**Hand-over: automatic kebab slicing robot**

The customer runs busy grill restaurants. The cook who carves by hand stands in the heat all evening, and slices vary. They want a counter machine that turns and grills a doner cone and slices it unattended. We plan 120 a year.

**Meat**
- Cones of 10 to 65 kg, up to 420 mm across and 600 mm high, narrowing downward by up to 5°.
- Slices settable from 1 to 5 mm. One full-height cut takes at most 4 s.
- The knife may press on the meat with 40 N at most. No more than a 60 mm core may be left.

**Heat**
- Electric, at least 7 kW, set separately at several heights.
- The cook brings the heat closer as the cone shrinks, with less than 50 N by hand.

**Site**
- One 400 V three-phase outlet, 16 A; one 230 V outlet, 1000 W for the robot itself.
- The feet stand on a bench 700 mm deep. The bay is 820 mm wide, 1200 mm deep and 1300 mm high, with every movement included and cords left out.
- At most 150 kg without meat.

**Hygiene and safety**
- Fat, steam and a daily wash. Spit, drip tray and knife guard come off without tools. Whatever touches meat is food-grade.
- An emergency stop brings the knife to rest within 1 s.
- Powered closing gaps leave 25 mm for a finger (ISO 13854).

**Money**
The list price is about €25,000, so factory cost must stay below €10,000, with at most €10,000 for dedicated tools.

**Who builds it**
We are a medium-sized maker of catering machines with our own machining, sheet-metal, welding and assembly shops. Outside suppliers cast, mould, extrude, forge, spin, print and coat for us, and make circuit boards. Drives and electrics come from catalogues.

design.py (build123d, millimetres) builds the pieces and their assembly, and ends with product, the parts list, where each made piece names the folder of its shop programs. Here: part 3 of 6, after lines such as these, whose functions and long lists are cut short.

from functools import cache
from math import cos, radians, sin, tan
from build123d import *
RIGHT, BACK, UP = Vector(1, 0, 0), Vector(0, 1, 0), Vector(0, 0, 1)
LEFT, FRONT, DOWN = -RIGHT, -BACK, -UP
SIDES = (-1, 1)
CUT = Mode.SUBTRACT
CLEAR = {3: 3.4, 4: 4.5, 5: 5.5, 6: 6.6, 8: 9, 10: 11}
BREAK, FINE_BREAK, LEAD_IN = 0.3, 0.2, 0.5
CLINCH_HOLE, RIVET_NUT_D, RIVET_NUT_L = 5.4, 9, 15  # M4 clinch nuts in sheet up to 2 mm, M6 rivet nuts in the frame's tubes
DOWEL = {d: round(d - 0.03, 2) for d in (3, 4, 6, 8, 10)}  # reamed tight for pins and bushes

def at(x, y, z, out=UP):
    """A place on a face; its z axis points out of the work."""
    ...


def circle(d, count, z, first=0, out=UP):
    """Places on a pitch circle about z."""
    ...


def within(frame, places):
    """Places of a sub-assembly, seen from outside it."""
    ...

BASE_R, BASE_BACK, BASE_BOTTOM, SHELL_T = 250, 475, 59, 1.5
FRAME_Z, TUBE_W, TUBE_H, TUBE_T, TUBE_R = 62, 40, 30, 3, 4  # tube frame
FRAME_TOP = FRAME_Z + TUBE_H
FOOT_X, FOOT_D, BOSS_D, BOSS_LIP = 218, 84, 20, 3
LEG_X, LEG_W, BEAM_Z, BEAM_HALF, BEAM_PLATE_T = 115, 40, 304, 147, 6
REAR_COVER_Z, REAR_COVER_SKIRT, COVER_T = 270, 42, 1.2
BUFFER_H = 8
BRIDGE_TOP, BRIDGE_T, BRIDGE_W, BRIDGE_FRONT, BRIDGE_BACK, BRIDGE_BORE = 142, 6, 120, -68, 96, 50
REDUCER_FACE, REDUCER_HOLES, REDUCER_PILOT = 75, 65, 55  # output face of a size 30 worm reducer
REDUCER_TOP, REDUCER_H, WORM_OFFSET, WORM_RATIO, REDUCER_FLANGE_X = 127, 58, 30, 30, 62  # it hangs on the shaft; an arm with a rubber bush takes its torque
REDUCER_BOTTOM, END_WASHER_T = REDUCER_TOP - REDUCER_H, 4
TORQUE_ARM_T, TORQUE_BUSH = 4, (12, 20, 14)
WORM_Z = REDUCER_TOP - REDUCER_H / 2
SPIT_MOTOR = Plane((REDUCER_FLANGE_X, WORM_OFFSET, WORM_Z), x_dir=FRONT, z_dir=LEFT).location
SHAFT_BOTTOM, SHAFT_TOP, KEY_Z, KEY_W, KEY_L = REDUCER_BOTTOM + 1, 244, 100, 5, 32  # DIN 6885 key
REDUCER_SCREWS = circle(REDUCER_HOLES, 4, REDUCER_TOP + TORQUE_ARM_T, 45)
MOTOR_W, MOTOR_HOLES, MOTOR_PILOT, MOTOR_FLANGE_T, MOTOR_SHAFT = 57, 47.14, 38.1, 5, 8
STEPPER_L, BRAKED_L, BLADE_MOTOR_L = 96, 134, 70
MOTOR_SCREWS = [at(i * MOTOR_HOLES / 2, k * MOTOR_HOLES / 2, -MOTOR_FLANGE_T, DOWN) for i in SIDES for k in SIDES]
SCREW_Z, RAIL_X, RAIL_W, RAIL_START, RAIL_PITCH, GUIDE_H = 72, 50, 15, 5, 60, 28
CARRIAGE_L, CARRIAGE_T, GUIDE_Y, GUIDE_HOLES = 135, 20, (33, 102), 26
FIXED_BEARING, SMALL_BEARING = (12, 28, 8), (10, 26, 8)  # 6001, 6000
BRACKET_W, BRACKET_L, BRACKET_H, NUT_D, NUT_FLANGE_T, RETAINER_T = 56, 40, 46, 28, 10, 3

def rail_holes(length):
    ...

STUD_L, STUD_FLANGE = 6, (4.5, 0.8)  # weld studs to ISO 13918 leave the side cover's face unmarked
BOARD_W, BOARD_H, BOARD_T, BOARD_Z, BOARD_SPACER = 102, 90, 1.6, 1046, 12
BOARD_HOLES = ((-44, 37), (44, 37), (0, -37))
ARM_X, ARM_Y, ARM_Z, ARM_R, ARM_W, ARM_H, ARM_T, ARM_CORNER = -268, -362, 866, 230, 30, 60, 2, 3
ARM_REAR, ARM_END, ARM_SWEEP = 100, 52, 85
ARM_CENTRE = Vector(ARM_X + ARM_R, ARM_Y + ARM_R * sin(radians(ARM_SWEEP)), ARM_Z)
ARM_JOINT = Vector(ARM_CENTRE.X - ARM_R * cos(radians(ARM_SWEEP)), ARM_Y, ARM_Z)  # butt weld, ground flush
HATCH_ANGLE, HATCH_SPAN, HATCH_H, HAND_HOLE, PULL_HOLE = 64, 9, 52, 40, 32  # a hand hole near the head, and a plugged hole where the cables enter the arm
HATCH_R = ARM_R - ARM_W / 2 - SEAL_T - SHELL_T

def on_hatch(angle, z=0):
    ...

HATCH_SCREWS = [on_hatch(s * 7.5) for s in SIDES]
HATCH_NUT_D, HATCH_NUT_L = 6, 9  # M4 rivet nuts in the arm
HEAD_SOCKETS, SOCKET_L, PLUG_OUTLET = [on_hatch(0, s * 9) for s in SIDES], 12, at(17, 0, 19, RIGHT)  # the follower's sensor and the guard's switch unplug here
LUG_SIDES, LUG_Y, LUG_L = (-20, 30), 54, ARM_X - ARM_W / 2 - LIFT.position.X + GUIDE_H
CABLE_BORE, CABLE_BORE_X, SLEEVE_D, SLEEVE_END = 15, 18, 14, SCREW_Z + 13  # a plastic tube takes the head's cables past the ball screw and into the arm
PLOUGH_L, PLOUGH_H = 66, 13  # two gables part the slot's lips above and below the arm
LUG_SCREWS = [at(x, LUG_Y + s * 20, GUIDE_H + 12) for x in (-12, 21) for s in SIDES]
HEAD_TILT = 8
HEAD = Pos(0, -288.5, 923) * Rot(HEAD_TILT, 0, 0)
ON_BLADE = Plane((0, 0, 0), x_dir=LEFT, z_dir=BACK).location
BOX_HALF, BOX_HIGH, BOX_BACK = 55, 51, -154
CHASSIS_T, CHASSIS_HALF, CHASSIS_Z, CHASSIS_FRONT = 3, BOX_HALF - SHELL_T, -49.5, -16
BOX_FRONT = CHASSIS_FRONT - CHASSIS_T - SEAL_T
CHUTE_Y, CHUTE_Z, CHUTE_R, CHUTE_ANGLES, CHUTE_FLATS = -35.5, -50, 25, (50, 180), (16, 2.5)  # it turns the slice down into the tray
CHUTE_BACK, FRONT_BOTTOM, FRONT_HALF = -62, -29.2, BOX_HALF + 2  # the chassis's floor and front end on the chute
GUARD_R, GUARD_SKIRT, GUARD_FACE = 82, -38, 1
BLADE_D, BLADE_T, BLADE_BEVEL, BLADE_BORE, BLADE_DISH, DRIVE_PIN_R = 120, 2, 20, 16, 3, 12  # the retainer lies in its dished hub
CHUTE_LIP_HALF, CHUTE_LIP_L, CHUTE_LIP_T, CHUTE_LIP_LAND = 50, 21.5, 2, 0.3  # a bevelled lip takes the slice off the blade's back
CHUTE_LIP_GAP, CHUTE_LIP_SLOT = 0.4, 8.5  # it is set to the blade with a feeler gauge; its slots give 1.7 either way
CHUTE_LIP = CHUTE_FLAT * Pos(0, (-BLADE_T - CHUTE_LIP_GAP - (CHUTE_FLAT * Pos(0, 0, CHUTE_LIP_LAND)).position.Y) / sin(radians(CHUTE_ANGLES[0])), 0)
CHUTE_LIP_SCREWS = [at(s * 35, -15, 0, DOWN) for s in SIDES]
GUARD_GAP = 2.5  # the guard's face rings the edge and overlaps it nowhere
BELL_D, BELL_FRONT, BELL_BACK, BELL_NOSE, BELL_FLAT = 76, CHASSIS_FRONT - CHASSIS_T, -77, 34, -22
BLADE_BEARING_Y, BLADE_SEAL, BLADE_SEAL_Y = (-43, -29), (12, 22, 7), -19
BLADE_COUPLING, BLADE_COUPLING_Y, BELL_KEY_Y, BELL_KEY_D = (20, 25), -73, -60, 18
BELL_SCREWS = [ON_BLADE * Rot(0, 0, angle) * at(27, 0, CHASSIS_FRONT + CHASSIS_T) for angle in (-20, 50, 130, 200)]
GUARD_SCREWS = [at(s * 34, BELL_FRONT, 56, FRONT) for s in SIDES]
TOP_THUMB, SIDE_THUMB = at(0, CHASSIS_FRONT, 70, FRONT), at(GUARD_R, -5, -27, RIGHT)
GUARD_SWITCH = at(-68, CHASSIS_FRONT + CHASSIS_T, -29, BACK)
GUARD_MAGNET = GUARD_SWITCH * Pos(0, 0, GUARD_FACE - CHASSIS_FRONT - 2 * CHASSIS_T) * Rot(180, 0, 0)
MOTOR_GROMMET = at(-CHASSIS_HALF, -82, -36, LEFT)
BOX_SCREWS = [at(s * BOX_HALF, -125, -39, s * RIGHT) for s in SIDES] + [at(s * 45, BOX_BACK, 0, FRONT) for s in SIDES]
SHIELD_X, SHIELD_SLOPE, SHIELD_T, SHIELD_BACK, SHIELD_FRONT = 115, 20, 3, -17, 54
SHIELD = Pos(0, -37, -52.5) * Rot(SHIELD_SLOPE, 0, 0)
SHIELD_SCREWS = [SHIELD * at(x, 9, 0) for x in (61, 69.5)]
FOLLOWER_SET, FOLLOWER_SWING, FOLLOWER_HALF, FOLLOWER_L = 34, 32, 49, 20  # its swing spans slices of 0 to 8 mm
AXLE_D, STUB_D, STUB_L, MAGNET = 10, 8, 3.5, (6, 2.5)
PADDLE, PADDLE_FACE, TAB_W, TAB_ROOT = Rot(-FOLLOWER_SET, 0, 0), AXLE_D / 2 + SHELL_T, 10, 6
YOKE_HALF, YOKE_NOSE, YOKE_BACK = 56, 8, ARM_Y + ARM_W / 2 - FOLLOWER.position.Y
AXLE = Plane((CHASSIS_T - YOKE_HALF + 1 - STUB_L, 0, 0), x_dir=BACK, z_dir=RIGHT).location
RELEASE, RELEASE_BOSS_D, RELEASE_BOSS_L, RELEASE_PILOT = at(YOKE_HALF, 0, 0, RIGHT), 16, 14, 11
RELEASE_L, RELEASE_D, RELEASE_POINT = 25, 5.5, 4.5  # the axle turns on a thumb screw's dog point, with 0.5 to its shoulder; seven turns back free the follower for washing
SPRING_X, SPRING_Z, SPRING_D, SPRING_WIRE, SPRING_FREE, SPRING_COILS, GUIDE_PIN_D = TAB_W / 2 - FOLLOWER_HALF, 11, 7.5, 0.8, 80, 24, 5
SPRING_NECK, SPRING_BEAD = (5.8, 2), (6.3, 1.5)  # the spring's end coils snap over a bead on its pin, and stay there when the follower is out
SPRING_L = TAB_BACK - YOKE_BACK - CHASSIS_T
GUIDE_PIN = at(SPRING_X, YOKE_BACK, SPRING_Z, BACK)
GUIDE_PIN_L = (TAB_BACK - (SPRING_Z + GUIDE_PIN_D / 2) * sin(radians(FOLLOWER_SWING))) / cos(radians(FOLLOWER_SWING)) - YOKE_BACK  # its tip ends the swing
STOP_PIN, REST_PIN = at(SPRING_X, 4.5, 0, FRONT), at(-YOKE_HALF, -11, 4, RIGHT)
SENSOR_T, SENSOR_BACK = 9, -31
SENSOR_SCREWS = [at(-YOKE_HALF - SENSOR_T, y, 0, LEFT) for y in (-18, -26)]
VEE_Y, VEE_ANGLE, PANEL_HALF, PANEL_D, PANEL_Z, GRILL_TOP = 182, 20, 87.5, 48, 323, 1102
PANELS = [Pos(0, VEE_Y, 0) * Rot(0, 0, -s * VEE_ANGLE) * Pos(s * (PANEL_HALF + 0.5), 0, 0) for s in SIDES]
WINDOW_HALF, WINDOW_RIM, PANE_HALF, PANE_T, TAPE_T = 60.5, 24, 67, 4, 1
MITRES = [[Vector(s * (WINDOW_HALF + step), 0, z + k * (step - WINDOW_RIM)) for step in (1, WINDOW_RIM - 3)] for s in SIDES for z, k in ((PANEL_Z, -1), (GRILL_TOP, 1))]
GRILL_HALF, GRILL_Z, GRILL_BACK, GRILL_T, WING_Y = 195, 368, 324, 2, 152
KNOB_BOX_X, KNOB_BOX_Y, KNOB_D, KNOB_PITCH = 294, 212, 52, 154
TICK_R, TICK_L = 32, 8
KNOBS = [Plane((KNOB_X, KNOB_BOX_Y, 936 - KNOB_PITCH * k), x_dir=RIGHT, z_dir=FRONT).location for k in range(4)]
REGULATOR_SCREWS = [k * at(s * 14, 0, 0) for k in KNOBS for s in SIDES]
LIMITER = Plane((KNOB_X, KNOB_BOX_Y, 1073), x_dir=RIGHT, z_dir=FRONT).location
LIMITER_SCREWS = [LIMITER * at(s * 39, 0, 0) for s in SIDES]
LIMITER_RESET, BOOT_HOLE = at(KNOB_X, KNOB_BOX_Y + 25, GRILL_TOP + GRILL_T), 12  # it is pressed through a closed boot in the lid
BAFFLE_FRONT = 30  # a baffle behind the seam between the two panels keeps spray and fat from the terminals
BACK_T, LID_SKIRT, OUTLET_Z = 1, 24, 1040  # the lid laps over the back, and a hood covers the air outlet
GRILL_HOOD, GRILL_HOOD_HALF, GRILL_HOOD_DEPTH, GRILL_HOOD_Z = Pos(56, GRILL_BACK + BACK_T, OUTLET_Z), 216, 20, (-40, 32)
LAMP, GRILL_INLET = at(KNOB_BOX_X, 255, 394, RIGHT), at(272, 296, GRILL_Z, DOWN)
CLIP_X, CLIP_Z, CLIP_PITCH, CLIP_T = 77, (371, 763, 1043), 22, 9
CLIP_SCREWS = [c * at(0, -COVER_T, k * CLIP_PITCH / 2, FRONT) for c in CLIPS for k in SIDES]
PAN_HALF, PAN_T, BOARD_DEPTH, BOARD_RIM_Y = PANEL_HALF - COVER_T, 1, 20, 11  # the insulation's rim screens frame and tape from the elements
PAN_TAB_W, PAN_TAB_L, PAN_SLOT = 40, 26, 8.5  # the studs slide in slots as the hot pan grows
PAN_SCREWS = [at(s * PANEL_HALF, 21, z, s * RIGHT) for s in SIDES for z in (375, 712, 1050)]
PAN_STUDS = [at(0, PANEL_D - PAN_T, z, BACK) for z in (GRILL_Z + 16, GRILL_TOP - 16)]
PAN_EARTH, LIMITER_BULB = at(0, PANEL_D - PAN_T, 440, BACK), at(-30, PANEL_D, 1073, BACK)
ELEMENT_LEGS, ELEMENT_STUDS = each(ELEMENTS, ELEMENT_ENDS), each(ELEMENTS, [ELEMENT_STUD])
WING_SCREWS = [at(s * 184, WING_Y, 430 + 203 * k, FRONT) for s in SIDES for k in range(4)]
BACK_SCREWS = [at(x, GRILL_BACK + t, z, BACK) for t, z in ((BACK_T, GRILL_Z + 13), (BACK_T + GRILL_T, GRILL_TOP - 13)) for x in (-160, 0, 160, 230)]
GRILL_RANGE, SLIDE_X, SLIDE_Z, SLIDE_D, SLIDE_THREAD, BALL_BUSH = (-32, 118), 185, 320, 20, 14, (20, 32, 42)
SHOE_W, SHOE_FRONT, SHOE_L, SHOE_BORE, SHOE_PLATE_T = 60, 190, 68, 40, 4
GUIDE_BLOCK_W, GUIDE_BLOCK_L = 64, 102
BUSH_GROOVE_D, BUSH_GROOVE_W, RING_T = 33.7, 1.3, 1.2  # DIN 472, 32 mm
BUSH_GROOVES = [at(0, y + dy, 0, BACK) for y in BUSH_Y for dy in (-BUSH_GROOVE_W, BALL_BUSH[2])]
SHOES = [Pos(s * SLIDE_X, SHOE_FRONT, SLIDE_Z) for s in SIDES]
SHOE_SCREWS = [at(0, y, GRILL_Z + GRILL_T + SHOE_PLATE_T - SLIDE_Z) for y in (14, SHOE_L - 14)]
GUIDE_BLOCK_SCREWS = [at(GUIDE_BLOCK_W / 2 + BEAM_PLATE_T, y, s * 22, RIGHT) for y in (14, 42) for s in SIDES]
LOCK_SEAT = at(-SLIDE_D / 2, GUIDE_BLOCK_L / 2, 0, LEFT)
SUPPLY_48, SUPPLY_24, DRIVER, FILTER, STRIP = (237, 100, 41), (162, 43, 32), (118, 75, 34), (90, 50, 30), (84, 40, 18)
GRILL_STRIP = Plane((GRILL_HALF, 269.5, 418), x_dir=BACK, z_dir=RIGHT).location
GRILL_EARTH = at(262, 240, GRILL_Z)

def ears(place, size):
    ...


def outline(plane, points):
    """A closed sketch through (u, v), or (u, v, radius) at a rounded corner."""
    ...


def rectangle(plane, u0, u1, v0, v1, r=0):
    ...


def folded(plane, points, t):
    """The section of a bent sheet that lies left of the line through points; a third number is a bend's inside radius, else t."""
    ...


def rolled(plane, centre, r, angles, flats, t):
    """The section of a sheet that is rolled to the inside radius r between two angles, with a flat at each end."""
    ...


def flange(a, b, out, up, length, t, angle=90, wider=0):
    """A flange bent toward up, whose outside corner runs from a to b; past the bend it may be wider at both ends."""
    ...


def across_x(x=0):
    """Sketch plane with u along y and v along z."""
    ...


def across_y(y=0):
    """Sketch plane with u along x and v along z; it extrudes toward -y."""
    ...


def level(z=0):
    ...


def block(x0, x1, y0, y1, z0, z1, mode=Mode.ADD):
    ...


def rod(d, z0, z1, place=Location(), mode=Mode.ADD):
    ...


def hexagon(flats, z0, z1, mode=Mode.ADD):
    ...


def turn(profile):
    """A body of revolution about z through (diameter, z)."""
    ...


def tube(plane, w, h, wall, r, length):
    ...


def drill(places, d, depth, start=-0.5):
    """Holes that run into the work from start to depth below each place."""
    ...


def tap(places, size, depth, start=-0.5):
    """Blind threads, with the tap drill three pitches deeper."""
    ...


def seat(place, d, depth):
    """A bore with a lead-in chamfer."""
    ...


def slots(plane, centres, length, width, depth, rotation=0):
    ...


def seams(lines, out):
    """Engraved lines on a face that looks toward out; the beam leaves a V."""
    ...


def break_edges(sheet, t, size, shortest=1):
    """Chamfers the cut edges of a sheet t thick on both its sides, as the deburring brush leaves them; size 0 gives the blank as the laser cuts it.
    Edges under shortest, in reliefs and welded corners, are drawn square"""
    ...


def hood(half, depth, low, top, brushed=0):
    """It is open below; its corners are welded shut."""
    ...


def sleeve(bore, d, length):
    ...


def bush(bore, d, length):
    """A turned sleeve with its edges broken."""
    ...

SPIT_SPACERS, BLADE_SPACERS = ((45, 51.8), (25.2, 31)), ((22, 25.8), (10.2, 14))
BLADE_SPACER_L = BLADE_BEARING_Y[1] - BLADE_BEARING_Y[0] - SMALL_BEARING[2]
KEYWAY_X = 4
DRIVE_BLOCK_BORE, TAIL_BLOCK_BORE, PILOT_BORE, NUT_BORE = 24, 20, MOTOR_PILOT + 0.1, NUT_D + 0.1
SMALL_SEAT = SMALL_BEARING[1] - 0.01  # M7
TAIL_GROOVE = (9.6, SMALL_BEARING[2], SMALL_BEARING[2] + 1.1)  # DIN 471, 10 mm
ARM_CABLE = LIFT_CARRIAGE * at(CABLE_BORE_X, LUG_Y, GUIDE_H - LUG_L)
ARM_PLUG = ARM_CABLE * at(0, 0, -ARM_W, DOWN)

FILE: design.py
def make_arm():
    start = Plane((ARM_X, ARM_REAR, ARM_Z), x_dir=RIGHT, z_dir=FRONT)
    with BuildPart() as p:
        with BuildLine(level(ARM_Z)) as path:
            Line((ARM_X, ARM_REAR), (ARM_X, ARM_CENTRE.Y))
            CenterArc((ARM_CENTRE.X, ARM_CENTRE.Y), ARM_R, 180, ARM_SWEEP)
        with BuildSketch(start) as section:
            RectangleRounded(ARM_W, ARM_H, ARM_CORNER)
            RectangleRounded(ARM_W - 2 * ARM_T, ARM_H - 2 * ARM_T, ARM_CORNER - ARM_T, mode=CUT)
        sweep(section.sketch, path.wire())
        drill([ARM_CABLE], SLEEVE_D, ARM_T + 1)
        drill([ARM_PLUG], PULL_HOLE, ARM_T + 1)
        drill([on_hatch(0)], HAND_HOLE, ARM_W / 2)
        drill(HATCH_SCREWS, HATCH_NUT_D, ARM_W / 2)
    return p.part


def hatch_layer(r, t):
    angles = [180 + HATCH_ANGLE + s * HATCH_SPAN for s in SIDES]
    extrude(rolled(level(ARM_Z - HATCH_H / 2), (ARM_CENTRE.X, ARM_CENTRE.Y), r, angles, (2.5, 2.5), t), amount=HATCH_H)


def make_arm_hatch():
    with BuildPart() as p:
        hatch_layer(HATCH_R, SHELL_T)
        drill(HATCH_SCREWS, CLEAR[4], SHELL_T + 1)
        drill(HEAD_SOCKETS, 8.2, SHELL_T + 1)
    return p.part


def make_head_seat():
    with BuildPart() as p:
        tube(Plane((ARM_END, ARM_Y, ARM_Z), x_dir=FRONT, z_dir=LEFT), ARM_W, ARM_H, ARM_T, ARM_CORNER, ARM_END - ARM_JOINT.X + ARM_W)
        split(bisect_by=Plane(ARM_JOINT, z_dir=(ARM_JOINT - ARM_CENTRE).cross(DOWN)))
        notch = rectangle(Plane(HEAD * Pos(0, 0, CHASSIS_Z)), -CHASSIS_HALF, 2 * CHASSIS_HALF, BOX_BACK, 0)
        extrude(notch, amount=ARM_H, mode=CUT)
    return p.part


def make_arm_lug():
    with BuildPart() as p:
        extrude(rectangle(level(GUIDE_H - LUG_L), *LUG_SIDES, LUG_Y - 27, LUG_Y + 27, 2), amount=LUG_L)
        tap(LUG_SCREWS, 6, 12 + 15)
        drill([at(CABLE_BORE_X, LUG_Y, GUIDE_H)], SLEEVE_D + 0.25, LUG_L + 1)
    return p.part


def make_plough():
    half = ARM_W / 2 - ARM_CORNER
    with BuildPart() as p:
        extrude(folded(across_y(PLOUGH_L / 2), [(-half, 0), (0, half), (half, 0)], SHELL_T), amount=PLOUGH_L)
    return p.part


def make_arm_rear_cap():
    with BuildPart() as p:
        extrude(rectangle(across_y(SHELL_T), -ARM_W / 2, ARM_W / 2, -ARM_H / 2, ARM_H / 2, ARM_CORNER), amount=SHELL_T)
    return p.part


def make_arm_end_cap():
    floor = (HEAD * Pos(0, 0, CHASSIS_Z)).position
    top = [(y, floor.Z - ARM_Z + (y + ARM_Y - floor.Y) * tan(radians(HEAD_TILT))) for y in (ARM_W / 2, -ARM_W / 2)]
    with BuildPart() as p:
        extrude(outline(across_x(), [(-ARM_W / 2, -ARM_H / 2, ARM_CORNER), (ARM_W / 2, -ARM_H / 2, ARM_CORNER), *top]), amount=SHELL_T)
    return p.part


# Head
def make_head_chassis():
    """A tub that closes the arm's mouth; the reliefs at its rear corners drain it."""
    t, half, back = CHASSIS_T, CHASSIS_HALF, BOX_BACK + SHELL_T
    flat, low, top = half - 2 * t, CHASSIS_Z + 2 * t + 0.5, 10
    with BuildPart() as p:
        block(-flat, flat, back + 2 * t, CHUTE_BACK, CHASSIS_Z, CHASSIS_Z + t)
        flange((1.5 - flat, back, CHASSIS_Z), (flat - 1.5, back, CHASSIS_Z), FRONT, UP, top - CHASSIS_Z, t, wider=t + 1)
        for s in SIDES:
            flange((s * half, back + 2 * t + 1.5, CHASSIS_Z), (s * half, CHUTE_BACK, CHASSIS_Z), RIGHT * s, UP, 3 * t, t)
            wall = [(back, low), (BELL_FRONT, low), (BELL_FRONT, 46), (-35, 46), (-71, top), (back, top)]
            extrude(outline(across_x(s * (half - t / 2)), wall), amount=t / 2, both=True)
        extrude(rectangle(across_y(back + t), -32, 32, -32, 20, 3), amount=t, mode=CUT)  # the motor passes here
        drill(BOX_SCREWS, 4, t + 2)
        drill([MOTOR_GROMMET], 11, t + 1)
    return p.part


def make_head_front():
    side = [(FRONT_HALF, FRONT_BOTTOM, 2), (FRONT_HALF, 53, 3), (47, 62, 3)]
    with BuildPart() as p:
        extrude(outline(across_y(CHASSIS_FRONT), side + [(-x, z, r) for x, z, r in side[::-1]]), amount=CHASSIS_T)
        drill([at(0, CHASSIS_FRONT, 0, BACK)], BELL_NOSE + 0.3, CHASSIS_T + 1)
        drill(BELL_SCREWS, CLEAR[5], 2 * CHASSIS_T + 1)
        drill(GUARD_SCREWS, CLEAR[4], CHASSIS_T + 1)
    return p.part


def make_slice_chute():
    half = CHASSIS_HALF - CHASSIS_T
    with BuildPart() as p:
        extrude(rolled(across_x(-half), (CHUTE_Y, CHUTE_Z), CHUTE_R, CHUTE_ANGLES, CHUTE_FLATS, SHELL_T), amount=2 * half)
        drill(within(CHUTE_LIP, CHUTE_LIP_SCREWS), CLINCH_HOLE, CHUTE_LIP_T + SHELL_T + 1)
    return p.part


def make_chute_blank():
    """The lip before it is bevelled; its edge lies on the x axis."""
    with BuildPart() as p:
        block(-CHUTE_LIP_HALF, CHUTE_LIP_HALF, -CHUTE_LIP_L, 0, 0, CHUTE_LIP_T)
        slots(Plane.XY, [(s.position.X, s.position.Y) for s in CHUTE_LIP_SCREWS], CHUTE_LIP_SLOT, CLEAR[4], CHUTE_LIP_T, 90)
    return p.part


def make_chute_lip():
    with BuildPart() as p:
        add(make_chute_blank())
        chamfer(p.edges().group_by(Axis.Y)[-1].sort_by(Axis.Z)[-1], CHUTE_LIP_T - CHUTE_LIP_LAND)
    return p.part


def make_head_cover():
    t, half = SHELL_T, BOX_HALF
    with BuildPart() as p:
        path = [(half, -BOX_HIGH), (half, BOX_HIGH), (-half, BOX_HIGH), (-half, -BOX_HIGH)]
        extrude(folded(across_y(BOX_FRONT), path, t), amount=BOX_FRONT - BOX_BACK - 2 * t)
        for s in SIDES:
            block(*sorted((s * (half - t), s * half)), BOX_BACK, BOX_BACK + 3 * t, -BOX_HIGH, BOX_HIGH - 2 * t - 0.5)
        flange((2 * t + 0.5 - half, BOX_BACK, BOX_HIGH), (half - 2 * t - 0.5, BOX_BACK, BOX_HIGH), FRONT, DOWN, 2 * BOX_HIGH, t, wider=1.5)
        extrude(rectangle(across_x(-half), -99, -58, -BOX_HIGH - 9, -12, 3), amount=2, both=True, mode=CUT)  # for the arm
        drill(BOX_SCREWS, CLEAR[4], 2)
    return p.part


BELL_OUTSIDE = [(BELL_D, BELL_BACK), (BELL_D, BELL_FRONT), (BELL_NOSE, BELL_FRONT), (BELL_NOSE, BLADE_SEAL_Y + BLADE_SEAL[2] - 0.5), (BELL_NOSE - 1, BLADE_SEAL_Y + BLADE_SEAL[2])]
SPINDLE_SHOULDER, SPINDLE_END = BLADE_BEARING_Y[1] + SMALL_BEARING[2], -59
BELL_INSIDE = [(BLADE_SEAL[1] + 1, BLADE_SEAL_Y + BLADE_SEAL[2]), (BLADE_SEAL[1], BLADE_SEAL_Y + BLADE_SEAL[2] - 0.5), (BLADE_SEAL[1], BLADE_SEAL_Y), (20, BLADE_SEAL_Y), (20, SPINDLE_SHOULDER),
               (SMALL_SEAT, SPINDLE_SHOULDER), (SMALL_SEAT, BLADE_BEARING_Y[0] - 3.5), (SMALL_SEAT + 1, BLADE_BEARING_Y[0] - 4),
               (PILOT_BORE, BLADE_BEARING_Y[0] - 4), (PILOT_BORE, BELL_BACK + LEAD_IN), (PILOT_BORE + 2 * LEAD_IN, BELL_BACK)]
BELL_GROOVE = (27.2, BLADE_BEARING_Y[0] - 1.3, BLADE_BEARING_Y[0])  # DIN 472, 26 mm: the bearings stand between this circlip and the shoulder


def make_spindle_housing():
    with BuildPart() as p:
        turn(BELL_OUTSIDE + BELL_INSIDE)
        rod(*BELL_GROOVE, mode=CUT)
        block(-BELL_D, BELL_D, -BELL_D, BELL_FLAT, CHUTE_BACK, 0, CUT)
        tap(within(ON_BLADE.inverse(), BELL_SCREWS), 5, 2 * CHASSIS_T + 12)
        tap(within(Pos(0, 0, BELL_BACK), MOTOR_SCREWS), 4, MOTOR_FLANGE_T + 9)
        drill([at(BELL_D / 2, 0, BELL_KEY_Y, RIGHT)], BELL_KEY_D, BELL_D / 2 - 10)  # for the coupling's key
    return p.part


SPINDLE_GROOVE = (9.6, BLADE_BEARING_Y[0] - 1.1, BLADE_BEARING_Y[0])  # DIN 471, 10 mm
HUB_BACK, SPINDLE_NOSE = -BLADE_DISH - BLADE_T, -BLADE_DISH - 0.3
SPINDLE_OUTSIDE = [(7, SPINDLE_END), (MOTOR_SHAFT, SPINDLE_END + 0.5), (MOTOR_SHAFT, -47), (9, -47), (SMALL_BEARING[0], -46.5), (SMALL_BEARING[0], SPINDLE_SHOULDER),
                   (BLADE_SEAL[0] - 0.6, SPINDLE_SHOULDER), (BLADE_SEAL[0], SPINDLE_SHOULDER + 1), (BLADE_SEAL[0], HUB_BACK - 6), (32, HUB_BACK - 6),
                   (32, HUB_BACK), (BLADE_BORE - 0.05, HUB_BACK), (BLADE_BORE - 0.05, SPINDLE_NOSE - 0.4), (BLADE_BORE - 0.85, SPINDLE_NOSE)]
SPINDLE_THREAD, SPINDLE_HOLD = 12, at(-16, 0, HUB_BACK - 3, LEFT)  # a pin holds the spindle here while the blade is changed


def make_spindle():
    with BuildPart() as p:
        turn([(0, SPINDLE_END), *SPINDLE_OUTSIDE, (0, SPINDLE_NOSE)])
        rod(11, *SPINDLE_GROOVE[1:], mode=CUT)
        rod(*SPINDLE_GROOVE)
        tap([at(0, 0, SPINDLE_NOSE)], 6, SPINDLE_THREAD)
        drill([at(DRIVE_PIN_R, 0, HUB_BACK)], DOWEL[3], 7)
        drill([SPINDLE_HOLD], 3, 8)
        with Locations(SPINDLE_HOLD * Pos(0, 0, -8.45)):
            Cone(0, 1.5, 0.9, mode=CUT)
    return p.part


def make_blade_outer_spacer():
    return bush(*BLADE_SPACERS[0], BLADE_SPACER_L)


def make_blade_inner_spacer():
    return bush(*BLADE_SPACERS[1], BLADE_SPACER_L)


RETAINER_STUD, RETAINER_HEAD, RETAINER_RELIEF = 10, 2, (4.5, -2, 0)
RETAINER_OUTSIDE = [(4.5, -RETAINER_STUD), (6, 0.75 - RETAINER_STUD), (6, 0), (30, 0), (30, 1), (25, RETAINER_HEAD)]


def make_blade_retainer():
    with BuildPart() as p:
        turn([(0, -RETAINER_STUD), *RETAINER_OUTSIDE, (0, RETAINER_HEAD)])
        rod(7, *RETAINER_RELIEF[1:], mode=CUT)
        rod(*RETAINER_RELIEF)
        drill([at(0, s * 9, RETAINER_HEAD) for s in SIDES], 3, 3)  # for a pin spanner
    return p.part


def arch(plane, r, bottom):
    return outline(plane, [(-r, bottom), (r, bottom), (r, r, r), (-r, r, r)])

def make_guard_plate():
    t, r = CHASSIS_T, GUARD_R - SHELL_T - 0.3
    slope = SHIELD.orientation.X
    corner = (SHIELD * Pos(0, 0, -SHIELD_T)).position
    z = corner.Z + (CHASSIS_FRONT - corner.Y) * tan(radians(slope)) - t / cos(radians(slope)) + t * tan(radians(slope))
    with BuildPart() as p:
        extrude(arch(across_y(CHASSIS_FRONT + t), r, GUARD_SKIRT), amount=t)
        block(r - 2 * t, r + 1, CHASSIS_FRONT, CHASSIS_FRONT + t, GUARD_SKIRT, -14, CUT)
        flange((r + 0.3, CHASSIS_FRONT, GUARD_SKIRT + 3), (r + 0.3, CHASSIS_FRONT, -18), RIGHT, BACK, 16.5, t)
        block(r - 2 * t - 18, r - 2 * t, CHASSIS_FRONT, CHASSIS_FRONT + t, z + 2 * t * tan(radians(45 - slope / 2)), GUARD_SKIRT + 1)
        flange((r - 2 * t - 18, CHASSIS_FRONT + t, z), (r - 2 * t, CHASSIS_FRONT + t, z), DOWN, FRONT, 23, t, 90 - slope)
        drill([at(0, CHASSIS_FRONT + t, 0, BACK)], BELL_NOSE + 0.3, t + 1)
        extrude(rectangle(across_y(CHASSIS_FRONT + t), t - CHASSIS_HALF - 0.5, CHASSIS_HALF - t + 0.5, -GUARD_R, FRONT_BOTTOM - 0.5, 1), amount=t, mode=CUT)  # for the chute
        drill([GUARD_SWITCH], 12.2, t + 1)
        drill(BELL_SCREWS + [TOP_THUMB], CLEAR[5], t + 1)
        drill(GUARD_SCREWS + SHIELD_SCREWS + [SIDE_THUMB], 4, 2 * t + 1)
    return p.part


def make_guard_rim():
    r = GUARD_R
    with BuildPart() as p:
        path = [(r, GUARD_SKIRT), (r, r, r - SHELL_T), (-r, r, r - SHELL_T), (-r, GUARD_SKIRT)]
        extrude(folded(across_y(GUARD_FACE), path, SHELL_T), amount=GUARD_FACE - CHASSIS_FRONT)
        drill([SIDE_THUMB], CLEAR[4], 2)
    return p.part


def make_guard_face():
    r = GUARD_R - SHELL_T
    with BuildPart() as p:
        extrude(arch(across_y(GUARD_FACE), r, GUARD_SKIRT), amount=CHASSIS_T)
        drill([at(0, GUARD_FACE, 0, BACK)], BLADE_D + 2 * GUARD_GAP, CHASSIS_T + 1)
        block(r - CHASSIS_T - 0.5, GUARD_R, CHASSIS_FRONT, GUARD_FACE, GUARD_SKIRT, -17.5, CUT)  # for the guard plate's tab
        drill([GUARD_MAGNET], 4, CHASSIS_T + 1)
    return p.part


GUARD_BOSS_D, GUARD_BOSS_L = 12, GUARD_FACE - CHASSIS_FRONT - 2 * CHASSIS_T


def make_guard_boss():
    return sleeve(5, GUARD_BOSS_D, GUARD_BOSS_L)


def make_shield():
    x, t, back, front = SHIELD_X, SHIELD_T, SHIELD_BACK, SHIELD_FRONT
    with BuildPart() as p:
        extrude(outline(level(-t), [(56, back, 3), (x - 2 * t, back), (x - 2 * t, front), (GUARD_R + 9, front, 3), (GUARD_R + 2, 18, 2), (56, 18, 2)]), amount=t)
        flange((x, back, 0), (x, front, 0), RIGHT, DOWN, 9, t)
        extrude(outline(across_x(x - t), [(back, -8), (back - 2, -62, 3), (25, -84, 3), (front, -8)]), amount=t)
        drill(within(SHIELD.inverse(), SHIELD_SCREWS), CLEAR[4], t + 1)
    return p.part


def make_follower():
    """The paddle; the tab at its left end stands square to the spring."""
    t, half, y = SHELL_T, FOLLOWER_HALF, PADDLE_FACE
    with BuildPart() as p:
        extrude(rectangle(across_y(y), TAB_W + t - half, half, -3, FOLLOWER_L, 2), amount=t)
        block(-half, 0, y - t, y, -3, TAB_ROOT - t - 0.4)
        flange((-half, y, TAB_ROOT), (TAB_W - half, y, TAB_ROOT), UP, FRONT, 15, t, FOLLOWER_SET)
    return p.part


AXLE_L = FOLLOWER_HALF - AXLE.position.X
AXLE_OUTSIDE = [(STUB_D - 0.65, 0), (STUB_D - 0.05, BREAK), (STUB_D - 0.05, STUB_L), (AXLE_D, STUB_L), (AXLE_D, AXLE_L)]
MAGNET_SEAT, RELEASE_SEAT = (MAGNET[0] + 0.05, MAGNET[1]), (RELEASE_D, AXLE_L - RELEASE_POINT - 0.5)


def make_follower_axle():
    with BuildPart() as p:
        turn([(0, MAGNET_SEAT[1]), MAGNET_SEAT, (MAGNET_SEAT[0], 0), *AXLE_OUTSIDE, (RELEASE_SEAT[0], AXLE_L), RELEASE_SEAT, (0, RELEASE_SEAT[1])])
        drill([AXLE.inverse() * STOP_PIN], DOWEL[4], 1, -AXLE_D)
    return p.part


def make_follower_yoke():
    t, half, y, r = CHASSIS_T, YOKE_HALF, YOKE_BACK, YOKE_NOSE
    top = SPRING_Z + 7
    with BuildPart() as p:
        extrude(folded(level(-r), [(-half, r + 1), (-half, y), (half, y), (half, r + 1)], t), amount=top + r)
        cheek = [(y - 1, -r), (r, -r, r), (r, r + 1.5, r), (y + 16, top), (y - 1, top)]
        extrude(outline(across_x(), cheek), amount=half + 1, both=True, mode=Mode.INTERSECT)
        drill([RELEASE], RELEASE_PILOT, t + 1)
        drill([at(-half, 0, 0, LEFT)], DOWEL[10], t + 1)
        drill(SENSOR_SCREWS, 3, SENSOR_T + t + 1)
        drill([REST_PIN], DOWEL[4], 1, -t - 1)
        drill([GUIDE_PIN], GUIDE_PIN_D + 0.1, 1, -t - 1)
    return p.part


BEAD_Z = CHASSIS_T + SPRING_NECK[1]
SPRING_PIN_OUTSIDE = [(GUIDE_PIN_D - 2 * BREAK, 0), (GUIDE_PIN_D, BREAK), (GUIDE_PIN_D, CHASSIS_T), (SPRING_NECK[0], CHASSIS_T), (SPRING_NECK[0], BEAD_Z), (SPRING_BEAD[0], BEAD_Z),
                      (SPRING_BEAD[0], BEAD_Z + BREAK), (GUIDE_PIN_D, BEAD_Z + SPRING_BEAD[1]), (GUIDE_PIN_D, GUIDE_PIN_L)]


def make_spring_pin():
    with BuildPart() as p:
        turn([(0, 0), *SPRING_PIN_OUTSIDE, (0, GUIDE_PIN_L)])
    return p.part


RELEASE_BOSS_OUTSIDE = [(RELEASE_PILOT - 0.1 - 2 * BREAK, -CHASSIS_T), (RELEASE_PILOT - 0.1, BREAK - CHASSIS_T), (RELEASE_PILOT - 0.1, 0), (RELEASE_BOSS_D, 0), (RELEASE_BOSS_D, RELEASE_BOSS_L)]


def make_release_boss():
    with BuildPart() as p:
        turn([(8, -CHASSIS_T), *RELEASE_BOSS_OUTSIDE, (8, RELEASE_BOSS_L)])
    return p.part


def make_follower_spring():
    return sleeve(SPRING_D - 2 * SPRING_WIRE, SPRING_D, SPRING_L)


# Grill
FRAME_EDGE = (PANELS[1] * Pos(PANEL_HALF, 0, 0)).position
WING_DEPTH = (WING_Y - FRAME_EDGE.Y) / cos(radians(VEE_ANGLE))


def make_right_frame(brushed=BREAK):
    t, half, depth, lean = COVER_T, PANEL_HALF, WING_DEPTH, radians(VEE_ANGLE)
    wing = GRILL_HALF - FRAME_EDGE.X - depth * sin(lean)
    path = [(-half, PANEL_D), (-half, 0), (half, 0), (half, depth), (half + wing * cos(lean), depth + wing * sin(lean))]
    with BuildPart() as p:
        extrude(folded(level(PANEL_Z + 2 * t), path, t), amount=GRILL_TOP - PANEL_Z - 4 * t)
        break_edges(p, t, brushed)
        for z, way in ((PANEL_Z, DOWN), (GRILL_TOP, UP)):
            flange((2 * t + 0.5 - half, 0, z), (half - 2 * t - 0.5, 0, z), way, BACK, PANEL_D, t, wider=1.3)
        extrude(rectangle(across_y(), -WINDOW_HALF, WINDOW_HALF, PANEL_Z + WINDOW_RIM, GRILL_TOP - WINDOW_RIM, 1.5), amount=2, both=True, mode=CUT)
        break_edges(p, t, brushed, WINDOW_RIM)
        drill(CLIP_SCREWS, CLEAR[4], 2)
        drill(PAN_SCREWS + within(PANELS[1].inverse(), WING_SCREWS[4:]), CLEAR[5], 2)  # wide, so that the hot sheets can grow
        seams(MITRES, FRONT)
    return p.part


def make_left_frame(brushed=BREAK):
    with BuildPart() as p:
        add(mirror(make_right_frame(brushed), Plane.YZ, mode=Mode.PRIVATE))
    return p.part


PANE_Z = (PANEL_Z + 3.5, GRILL_TOP - 3.5)
CLIP_SIZE, CLIP_LIP, CLIP_REBATE = (-14, 7, 18), PANE_HALF + TAPE_T - CLIP_X, PANE_T + 2 * TAPE_T


def make_glass_clip():
    x0, x1, half = CLIP_SIZE
    with BuildPart() as p:
        extrude(outline(level(-half), [(x1, 0), (x1, CLIP_T), (x0, CLIP_T), (x0, CLIP_REBATE), (CLIP_LIP, CLIP_REBATE), (CLIP_LIP, 0)]), amount=2 * half)
        drill([at(0, 0, k * CLIP_PITCH / 2, FRONT) for k in SIDES], 4, CLIP_T + 1)
    return p.part


PAN_Z = (PANEL_Z + 3, GRILL_TOP - 3)


def make_reflector_pan():
    path = [(PAN_HALF, 12), (PAN_HALF, PANEL_D), (-PAN_HALF, PANEL_D), (-PAN_HALF, 12)]
    with BuildPart() as p:
        extrude(folded(level(PAN_Z[0]), path, PAN_T), amount=PAN_Z[1] - PAN_Z[0])
        drill(PAN_SCREWS, CLINCH_HOLE, 3)
        drill([*PAN_STUDS, PAN_EARTH], 4, 1, -2)
        drill(ELEMENT_LEGS, CLEAR[10], 2)
        drill(ELEMENT_STUDS, CLEAR[4], 2)
    return p.part


def on_panel(*points):
    """Points of the right panel, in plan."""
    return [tuple((PANELS[1] * Pos(*point)).position)[:2] for point in points]


def mirrored(points):
    """The left half of a symmetric outline, followed by the right one."""
    return [(-x, y) for x, y in points[::-1]] + points


def make_grill_floor(brushed=BREAK):
    """A plate with tabs for the reflector pans and a flange for the back."""
    t, z = GRILL_T, GRILL_Z
    rear, side, depth = GRILL_BACK - 2 * t, KNOB_BOX_X - COVER_T, PANEL_D + 2 * t
    vee = on_panel((-PANEL_HALF - 2, 12), (-PANEL_HALF - 2, depth), (PANEL_HALF + 1, depth), (PANEL_HALF + 1, 36))
    edge = [*mirrored(vee + [(GRILL_HALF, vee[-1][1])]), (GRILL_HALF, KNOB_BOX_Y + COVER_T), (side, KNOB_BOX_Y + COVER_T, 2), (side, rear), (-GRILL_HALF, rear)]
    with BuildPart() as p:
        extrude(outline(level(z), edge), amount=t)
        slots(level(GRILL_Z), [(16 * k, 275) for k in range(-9, 10)] + [(215 + 12 * k, 250) for k in range(3)], 50, 5, 3, 90)  # air inlet
        break_edges(p, t, brushed)
        for panel in PANELS:
            a, b, behind = ((panel * Pos(*q, z)).position for q in ((-PAN_TAB_W / 2, PANEL_D), (PAN_TAB_W / 2, PANEL_D), (-PAN_TAB_W / 2, PANEL_D + 1)))
            flange(a, b, a - behind, UP, PAN_TAB_L, t)
            slots(Plane(panel * across_y(PANEL_D + t / 2).location), [(0, PAN_STUDS[0].position.Z)], PAN_SLOT, CLEAR[4], t, 90)
        for x0, x1 in ((4 - GRILL_HALF, GRILL_HALF - 5), (GRILL_HALF + 3, side - 3)):
            flange((x0, GRILL_BACK, z), (x1, GRILL_BACK, z), BACK, UP, 22, t)
        drill(BACK_SCREWS[:4], CLINCH_HOLE, 4)
        drill([shoe * s for shoe in SHOES for s in SHOE_SCREWS], CLEAR[6], SHOE_PLATE_T + GRILL_T + 1)
        drill([GRILL_INLET], 25.3, 3)
        drill([GRILL_EARTH], 4, 1, -3)
    return p.part


def make_grill_lid(brushed=BREAK):
    """One roof over both window frames, the cheeks and the knob housing; its skirt hangs outside the back."""
    t, back = GRILL_T, GRILL_BACK + BACK_T + GRILL_T
    front = mirrored(on_panel((PANEL_HALF, 0), (PANEL_HALF, WING_DEPTH)) + [(GRILL_HALF, WING_Y)])
    front.insert(len(front) // 2, (0, VEE_Y))
    edge = [*front, (GRILL_HALF, KNOB_BOX_Y), (KNOB_BOX_X, KNOB_BOX_Y, 2 * COVER_T), (KNOB_BOX_X, back - 2 * t), (-GRILL_HALF, back - 2 * t)]
    with BuildPart() as p:
        extrude(outline(level(GRILL_TOP), edge), amount=t)
        flange((-GRILL_HALF, back, GRILL_TOP + t), (KNOB_BOX_X, back, GRILL_TOP + t), BACK, DOWN, LID_SKIRT, t)
        break_edges(p, t, brushed)
        drill(BACK_SCREWS[4:], CLEAR[4], t + 1)
        drill([LIMITER_RESET], BOOT_HOLE, t + 1)
    return p.part


def make_pan_tab():
    with BuildPart() as p:
        low, half = GRILL_TOP - PAN_TAB_L, PAN_TAB_W / 2
        extrude(outline(across_y(PANEL_D + GRILL_T), [(-half, low, 3), (half, low, 3), (half, GRILL_TOP), (-half, GRILL_TOP)]), amount=GRILL_T)
        slots(across_y(PANEL_D), [(0, PAN_STUDS[1].position.Z)], PAN_SLOT, CLEAR[4], 2 * GRILL_T, 90)
    return p.part


def make_seam_baffle():
    path = mirrored(on_panel(*[(-PANEL_HALF - 0.5, depth) for depth in (BAFFLE_FRONT, PANEL_D)]))
    with BuildPart() as p:
        extrude(folded(level(GRILL_Z + GRILL_T), path, BACK_T), amount=GRILL_TOP - GRILL_Z - GRILL_T)
    return p.part


def under_lid():
    """Takes the top rear corner off a wall, for the bend of the lid."""
    extrude(outline(across_x(), [(GRILL_BACK - 1, GRILL_TOP), (GRILL_BACK, GRILL_TOP - 1), (GRILL_BACK, GRILL_TOP)]), amount=KNOB_BOX_X, both=True, mode=CUT)


WIRE_HOLES = [at(GRILL_HALF, 285, z, RIGHT) for z in [k.position.Z - 20 for k in KNOBS] + [LIMITER.position.Z]]


def grill_cheek(p, s, brushed):
    y = WING_Y + COVER_T
    path = [(s * 177, y), (s * GRILL_HALF, y), (s * GRILL_HALF, GRILL_BACK)][::s]
    extrude(folded(level(GRILL_Z + GRILL_T), path, GRILL_T), amount=GRILL_TOP - GRILL_Z - GRILL_T)
    under_lid()
    break_edges(p, GRILL_T, brushed)
    drill(WING_SCREWS, CLINCH_HOLE, 4)


def make_left_cheek(brushed=BREAK):
    with BuildPart() as p:
        grill_cheek(p, -1, brushed)
    return p.part


def make_right_cheek(brushed=BREAK):
    with BuildPart() as p:
        grill_cheek(p, 1, brushed)
        drill(WIRE_HOLES, 20, 3)
        drill(ears(GRILL_STRIP, STRIP), CLINCH_HOLE, 5)
    return p.part


def make_knob_housing(brushed=BREAK):
    with BuildPart() as p:
        extrude(folded(level(GRILL_Z), [(GRILL_HALF, KNOB_BOX_Y), (KNOB_BOX_X, KNOB_BOX_Y), (KNOB_BOX_X, GRILL_BACK)], COVER_T), amount=GRILL_TOP - GRILL_Z)
        under_lid()
        break_edges(p, COVER_T, brushed)
        drill(KNOBS, 10, 2)
        drill(REGULATOR_SCREWS + LIMITER_SCREWS, CLEAR[4], 2)
        drill([LAMP], 12.2, 2)
        for knob in KNOBS:
            for s in SIDES:
                extrude(rectangle(Plane(knob), -0.2, 0.2, s * TICK_R - TICK_L / 2, s * TICK_R + TICK_L / 2), amount=-0.3, mode=CUT)  # index ticks
    return p.part


def make_grill_back(brushed=BREAK):
    with BuildPart() as p:
        extrude(rectangle(across_y(GRILL_BACK + BACK_T), -GRILL_HALF, KNOB_BOX_X, GRILL_Z, GRILL_TOP - GRILL_T, 1), amount=BACK_T)
        break_edges(p, BACK_T, brushed)
        drill(BACK_SCREWS[:4], CLEAR[4], 2)
        drill(BACK_SCREWS[4:], CLINCH_HOLE, GRILL_T + 2)
        slots(across_y(GRILL_BACK), [(16 * k, OUTLET_Z) for k in (*range(-9, 10), 14, 15, 16)], 50, 5, 2, 90)  # air outlet
    return p.part


def make_grill_hood(brushed=BREAK):
    return hood(GRILL_HOOD_HALF, GRILL_HOOD_DEPTH, *GRILL_HOOD_Z, brushed)


SHOE_PROFILE = [(-SHOE_W / 2, -23, 6), (SHOE_W / 2, -23, 6), (SHOE_W / 2, 27, 6), (10, 27, 10), (10, GRILL_Z - SLIDE_Z), (-10, GRILL_Z - SLIDE_Z), (-10, 27, 10), (-SHOE_W / 2, 27, 6)]
SHOE_SEAT = SLIDE_D + 0.03
SHOE_SET_SCREW = at(0, SHOE_L - SHOE_BORE / 2, -23, DOWN)


def make_grill_shoe():
    with BuildPart() as p:
        extrude(outline(across_y(SHOE_L), SHOE_PROFILE), amount=SHOE_L)
        seat(at(0, SHOE_L, 0, BACK), SHOE_SEAT, SHOE_BORE)
        tap(SHOE_SCREWS, 6, SHOE_PLATE_T + GRILL_T + 13)
        drill([SHOE_SET_SCREW], 6, 23)
    return p.part


def make_shoe_plate():
    """It clamps the grill's floor right up to the cheek."""
    with BuildPart() as p:
        extrude(rectangle(level(GRILL_Z + GRILL_T - SLIDE_Z), -7.5, 7.5, 0, SHOE_L, 2), amount=SHOE_PLATE_T)
        drill(SHOE_SCREWS, CLEAR[6], SHOE_PLATE_T + 1)
    return p.part


def make_guide_block():
    half = GUIDE_BLOCK_W / 2
    with BuildPart() as p:
        extrude(rectangle(across_y(GUIDE_BLOCK_L), -half, half, -half, half, 3), amount=GUIDE_BLOCK_L)
        for end in (at(0, 0, 0, FRONT), at(0, GUIDE_BLOCK_L, 0, BACK)):
            seat(end, BALL_BUSH[1], GUIDE_BLOCK_L)
        drill(BUSH_GROOVES, BUSH_GROOVE_D, 0, -BUSH_GROOVE_W)
        tap(GUIDE_BLOCK_SCREWS, 6, BEAM_PLATE_T + 12)
        drill([LOCK_SEAT], 6, 0, -half)
    return p.part


def make_stop_washer():
    return sleeve(CLEAR[6], 40, 3)


def make_io_board():
    with BuildPart() as p:
        extrude(rectangle(Plane.XY, -BOARD_W / 2, BOARD_W / 2, -BOARD_H / 2, BOARD_H / 2), amount=BOARD_T)
        drill([at(x, y, BOARD_T) for x, y in BOARD_HOLES], 4.3, 2)
    return p.part


# Standard parts
@cache
def screw(kind, d, length):
    """ISO 4762 cap, ISO 7380 button, ISO 10642 countersunk or ISO 4026 set screw."""
    shank = [(0, -length), (0.76 * d, -length), (d, 0.12 * d - length)]
    head = {3: 5.5, 4: 7, 5: 8.5, 6: 10, 8: 13}[d]
    heads = {"ISO4762": [(d, 0), (head, 0), (head, 0.9 * d), (0.9 * head, d), (0, d)],
             "ISO7380": [(d, 0), (1.9 * d, 0), (1.9 * d, 0.2 * d, 0.1 * d), (0.8 * d, 0.55 * d), (0, 0.55 * d)],
             "ISO10642": [(d, -0.62 * d), (2.24 * d, 0), (0, 0)]}
    top = heads.get(kind, [(d, 0), (0, 0)])
    with BuildPart() as p:
        turn(shank + top)
        hexagon({"ISO4762": 0.78, "ISO4026": 0.5}.get(kind, 0.62) * d, top[-1][1] - 0.42 * d, top[-1][1], CUT)
    return p.part


def nut(d, flats, height):
    with BuildPart() as p:
        hexagon(flats, 0, height)
        rod(d, 0, height, mode=CUT)
    return p.part


def make_clinch_nut():
    with BuildPart() as p:
        turn([(4, -0.9), (CLINCH_HOLE, -0.9), (CLINCH_HOLE, 0), (7.9, 0), (7.9, 2), (4, 2)])
    return p.part


def flush_stud(d, length):
    with BuildPart() as p:
        turn([(0, 0), (d, 0), (d, length - 0.12 * d), (0.77 * d, length), (0, length)])
    return p.part


def make_weld_stud():
    with BuildPart() as p:
        rod(STUD_FLANGE[0], 0, STUD_FLANGE[1])
        rod(3, 0, STUD_L)
    return p.part


def pin(d, length):
    with BuildPart() as p:
        turn([(0, 0), (0.8 * d, 0), (d, 0.1 * d), (d, length - 0.1 * d), (0.8 * d, length), (0, length)])
    return p.part


def rings(size):
    """Inner and outer ring of a ball bearing."""
    bore, d, width = size
    inner = round(bore + 0.32 * (d - bore), 1)
    return bush(bore, inner, width), bush(inner + 0.1, d, width)


def open_ring(bore, d, t, gap):
    with BuildPart() as p:
        add(sleeve(bore, d, t))
        block(0, d, -gap / 2, gap / 2, 0, t, CUT)
    return p.part


def lip_seal(size):
    bore, d, width = size
    with BuildPart() as p:
        turn([(d, 0), (d, width), (bore + 1, width), (bore, width - 1), (bore, 1), (bore + 2, 1), (bore + 3, width - 2), (d - 3, width - 2), (d - 3, 0)])
    return p.part


def make_key():
    with BuildPart() as p:
        with BuildSketch(across_x()):
            SlotOverall(KEY_L, KEY_W, rotation=90)
        extrude(amount=KEY_W)
    return p.part


def knurled_screw(d, length, head, collar, height):
    with BuildPart() as p:
        turn([(0, -length), (d - 1, -length), (d, 0.5 - length), (d, 0), (2 * d, 0), (2 * d, collar), (head - 1, collar), (head, collar + 0.5), (head, height - 1), (head - 2, height), (0, height)])
    return p.part


# Bought units
def make_foot():
    with BuildPart() as p:
        turn([(0, 0), (FOOT_D - 4, 0), (FOOT_D, 2), (FOOT_D, 11, 4), (40, 27), (36, 33, 2), (0, 33)])
    return p.part


FOOT_NUT_Z = FRAME_Z - BOSS_LIP - 6


def make_foot_stem():
    with BuildPart() as p:
        rod(12, 33, FRAME_TOP - 4)
        hexagon(16, 41, FOOT_NUT_Z)
    return p.part


def make_buffer():
    with BuildPart() as p:
        turn([(0, -6), (4, -6), (4, 0), (15, 0), (15, BUFFER_H, 1), (0, BUFFER_H)])
    return p.part


def motor_case(length):
    half = MOTOR_W / 2
    with BuildPart() as p:
        extrude(rectangle(level(-MOTOR_FLANGE_T), -half, half, -half, half, 4), amount=MOTOR_FLANGE_T)
        extrude(rectangle(level(-length), -half, half, -half, half), amount=length - MOTOR_FLANGE_T)
        drill(MOTOR_SCREWS, 15, 0, -length)
        rod(MOTOR_PILOT, 0, 1.6)
        block(-10, 10, half, half + 10, 8 - length, 26 - length)  # keyed socket
        drill(MOTOR_SCREWS, 5, MOTOR_FLANGE_T + 1)
        rod(MOTOR_SHAFT + 0.1, 12 - length, 2, mode=CUT)
        rod(36.5, 19.8 - length, -9.8, mode=CUT)
    return p.part


def motor_rotor(length, shaft):
    with BuildPart() as p:
        rod(MOTOR_SHAFT, 13 - length, shaft)
        rod(36, 20 - length, -10)
        block(MOTOR_SHAFT / 2 - 0.5, MOTOR_SHAFT, -4, 4, 4, shaft, CUT)
    return p.part


WORM_AXIS = at(0, WORM_OFFSET, WORM_Z, RIGHT)


def make_reducer_case():
    with BuildPart() as p:
        extrude(rectangle(level(REDUCER_BOTTOM), -40, 40, -39, 56, 8), amount=REDUCER_H - 4)
        rod(REDUCER_FACE, WORM_Z, REDUCER_TOP)
        rod(REDUCER_PILOT - 0.1, REDUCER_TOP, REDUCER_TOP + 2.5)
        rod(44, 0, REDUCER_FLANGE_X - 1, WORM_AXIS)
        extrude(rectangle(Plane(SPIT_MOTOR), -MOTOR_W / 2, MOTOR_W / 2, -MOTOR_W / 2, MOTOR_W / 2, 4), amount=10)
        rod(MOTOR_PILOT + 0.1, 0, 2, SPIT_MOTOR, CUT)
        drill(within(SPIT_MOTOR, MOTOR_SCREWS), 4, MOTOR_FLANGE_T + 10.5)
        tap(REDUCER_SCREWS, 6, TORQUE_ARM_T + 14)
        rod(25.1, REDUCER_BOTTOM, BRIDGE_TOP, mode=CUT)
        rod(48.5, WORM_Z - 10.2, WORM_Z + 10.2, mode=CUT)
        rod(11.1, -32.2, 36, WORM_AXIS, CUT)
        rod(16.1, -32.1, -25.9, WORM_AXIS, CUT)
        rod(18.1, 35.8, REDUCER_FLANGE_X, WORM_AXIS, CUT)
    return p.part


def make_reducer_wheel():
    with BuildPart() as p:
        rod(25, REDUCER_BOTTOM, REDUCER_TOP)
        rod(48, WORM_Z - 10, WORM_Z + 10)
        rod(14, 0, BRIDGE_TOP, mode=CUT)
        block(0, KEYWAY_X + KEY_W + 0.3, -KEY_W / 2, KEY_W / 2, 0, BRIDGE_TOP, CUT)
    return p.part


def make_reducer_worm():
    with BuildPart() as p:
        rod(11, -32, 37, WORM_AXIS)
        rod(16, -32, -26, WORM_AXIS)
        rod(18, 36, REDUCER_FLANGE_X - 5, WORM_AXIS)
        add(SPIT_MOTOR * motor_rotor(STEPPER_L, 23), mode=CUT)
    return p.part


def coupling(d, length, bores, taps):
    with BuildPart() as p:
        rod(d, 0, length)
        rod(bores[0], 0, length / 2, mode=CUT)
        rod(bores[1], length / 2, length, mode=CUT)
        for z in (length / 2 - 2, length / 2 + 2):
            rod(d + 1, z - 0.3, z + 0.3, mode=CUT)
            rod(d - 2, z - 0.3, z + 0.3)
            rod(bores[z > length / 2], z - 0.3, z + 0.3, mode=CUT)
        drill(taps, 4, d / 2 - 2, -2)
    return p.part


def ball_screw(length):
    with BuildPart() as p:
        turn([(0, -42), (9, -42), (10, -41.5), (10, -26), (12, -26), (12, 0), (16, 0), (16, length), (10, length), (10, length + 11.5), (9, length + 12), (0, length + 12)])
        rod(11, length + TAIL_GROOVE[1], length + TAIL_GROOVE[2], mode=CUT)
        rod(TAIL_GROOVE[0], length, length + TAIL_GROOVE[2])
        block(3.5, 6, -5, 5, -42, -33, CUT)
    return p.part


def make_ball_nut():
    with BuildPart() as p:
        rod(48, -NUT_FLANGE_T, 0)
        rod(NUT_D, 0, 32)
        for s in SIDES:
            block(-24, 24, *sorted((s * 20, s * 25)), -NUT_FLANGE_T, 0, CUT)
        rod(16.1, -NUT_FLANGE_T, 32, mode=CUT)
        drill(circle(38, 4, 0, 45), CLEAR[5], NUT_FLANGE_T + 1)
    return p.part


def rail_section(gap=0):
    half = RAIL_W / 2 + gap
    side = [(half, 0), (half, 7.5 + gap), (half - 1.5, 9 + gap), (half - 1.5, 11 - gap), (half, 12.5 - gap), (half, RAIL_W + gap)]
    return side + [(-x, z) for x, z in side[::-1]]


def rail(length):
    with BuildPart() as p:
        extrude(outline(across_y(length - RAIL_START), rail_section()), amount=length - 2 * RAIL_START)
        drill([at(0, y, 0, DOWN) for y in rail_holes(length)], 5, 9)
    return p.part


def rail_threads(length):
    return [thread(at(0, y, 0, DOWN), 5, 9) for y in rail_holes(length)]


GUIDE_TAPS = [at(i * GUIDE_HOLES / 2, k * GUIDE_HOLES / 2, GUIDE_H) for i in SIDES for k in SIDES]


def make_rail_block():
    with BuildPart() as p:
        block(-17, 17, -20, 20, 4.3, GUIDE_H)
        block(-16.5, 16.5, -30.5, 30.5, 4.3, GUIDE_H - 1)
        extrude(outline(across_y(31), rail_section(0.03)), amount=62, mode=CUT)
        drill(GUIDE_TAPS, 4, 7)
    return p.part


def make_end_switch():
    with BuildPart() as p:
        block(-9, 9, -17, 17, 0, 4)
        block(-9, 9, -9, 9, 0, GUIDE_H - 2)
        drill([at(0, s * 13, 4) for s in SIDES], CLEAR[3], 5)
    return p.part


def make_blade():
    with BuildPart() as p:
        turn([(BLADE_BORE, -BLADE_DISH), (36, -BLADE_DISH), (48, 0), (BLADE_D, 0), (BLADE_D - 2 * BLADE_T / tan(radians(BLADE_BEVEL)), -BLADE_T), (49, -BLADE_T), (37, HUB_BACK), (BLADE_BORE, HUB_BACK)])
        drill([at(DRIVE_PIN_R, 0, -BLADE_DISH)], 3.2, 3)
    return p.part


def make_angle_sensor():
    """It reads the magnet in the axle's end without touching it."""
    r = YOKE_NOSE
    with BuildPart() as p:
        extrude(outline(across_x(-YOKE_HALF - SENSOR_T), [(SENSOR_BACK, -r, 2), (r, -r, r), (r, r, r), (SENSOR_BACK, r, 2)]), amount=SENSOR_T)
        drill(SENSOR_SCREWS, CLEAR[3], SENSOR_T + 1)
    return p.part
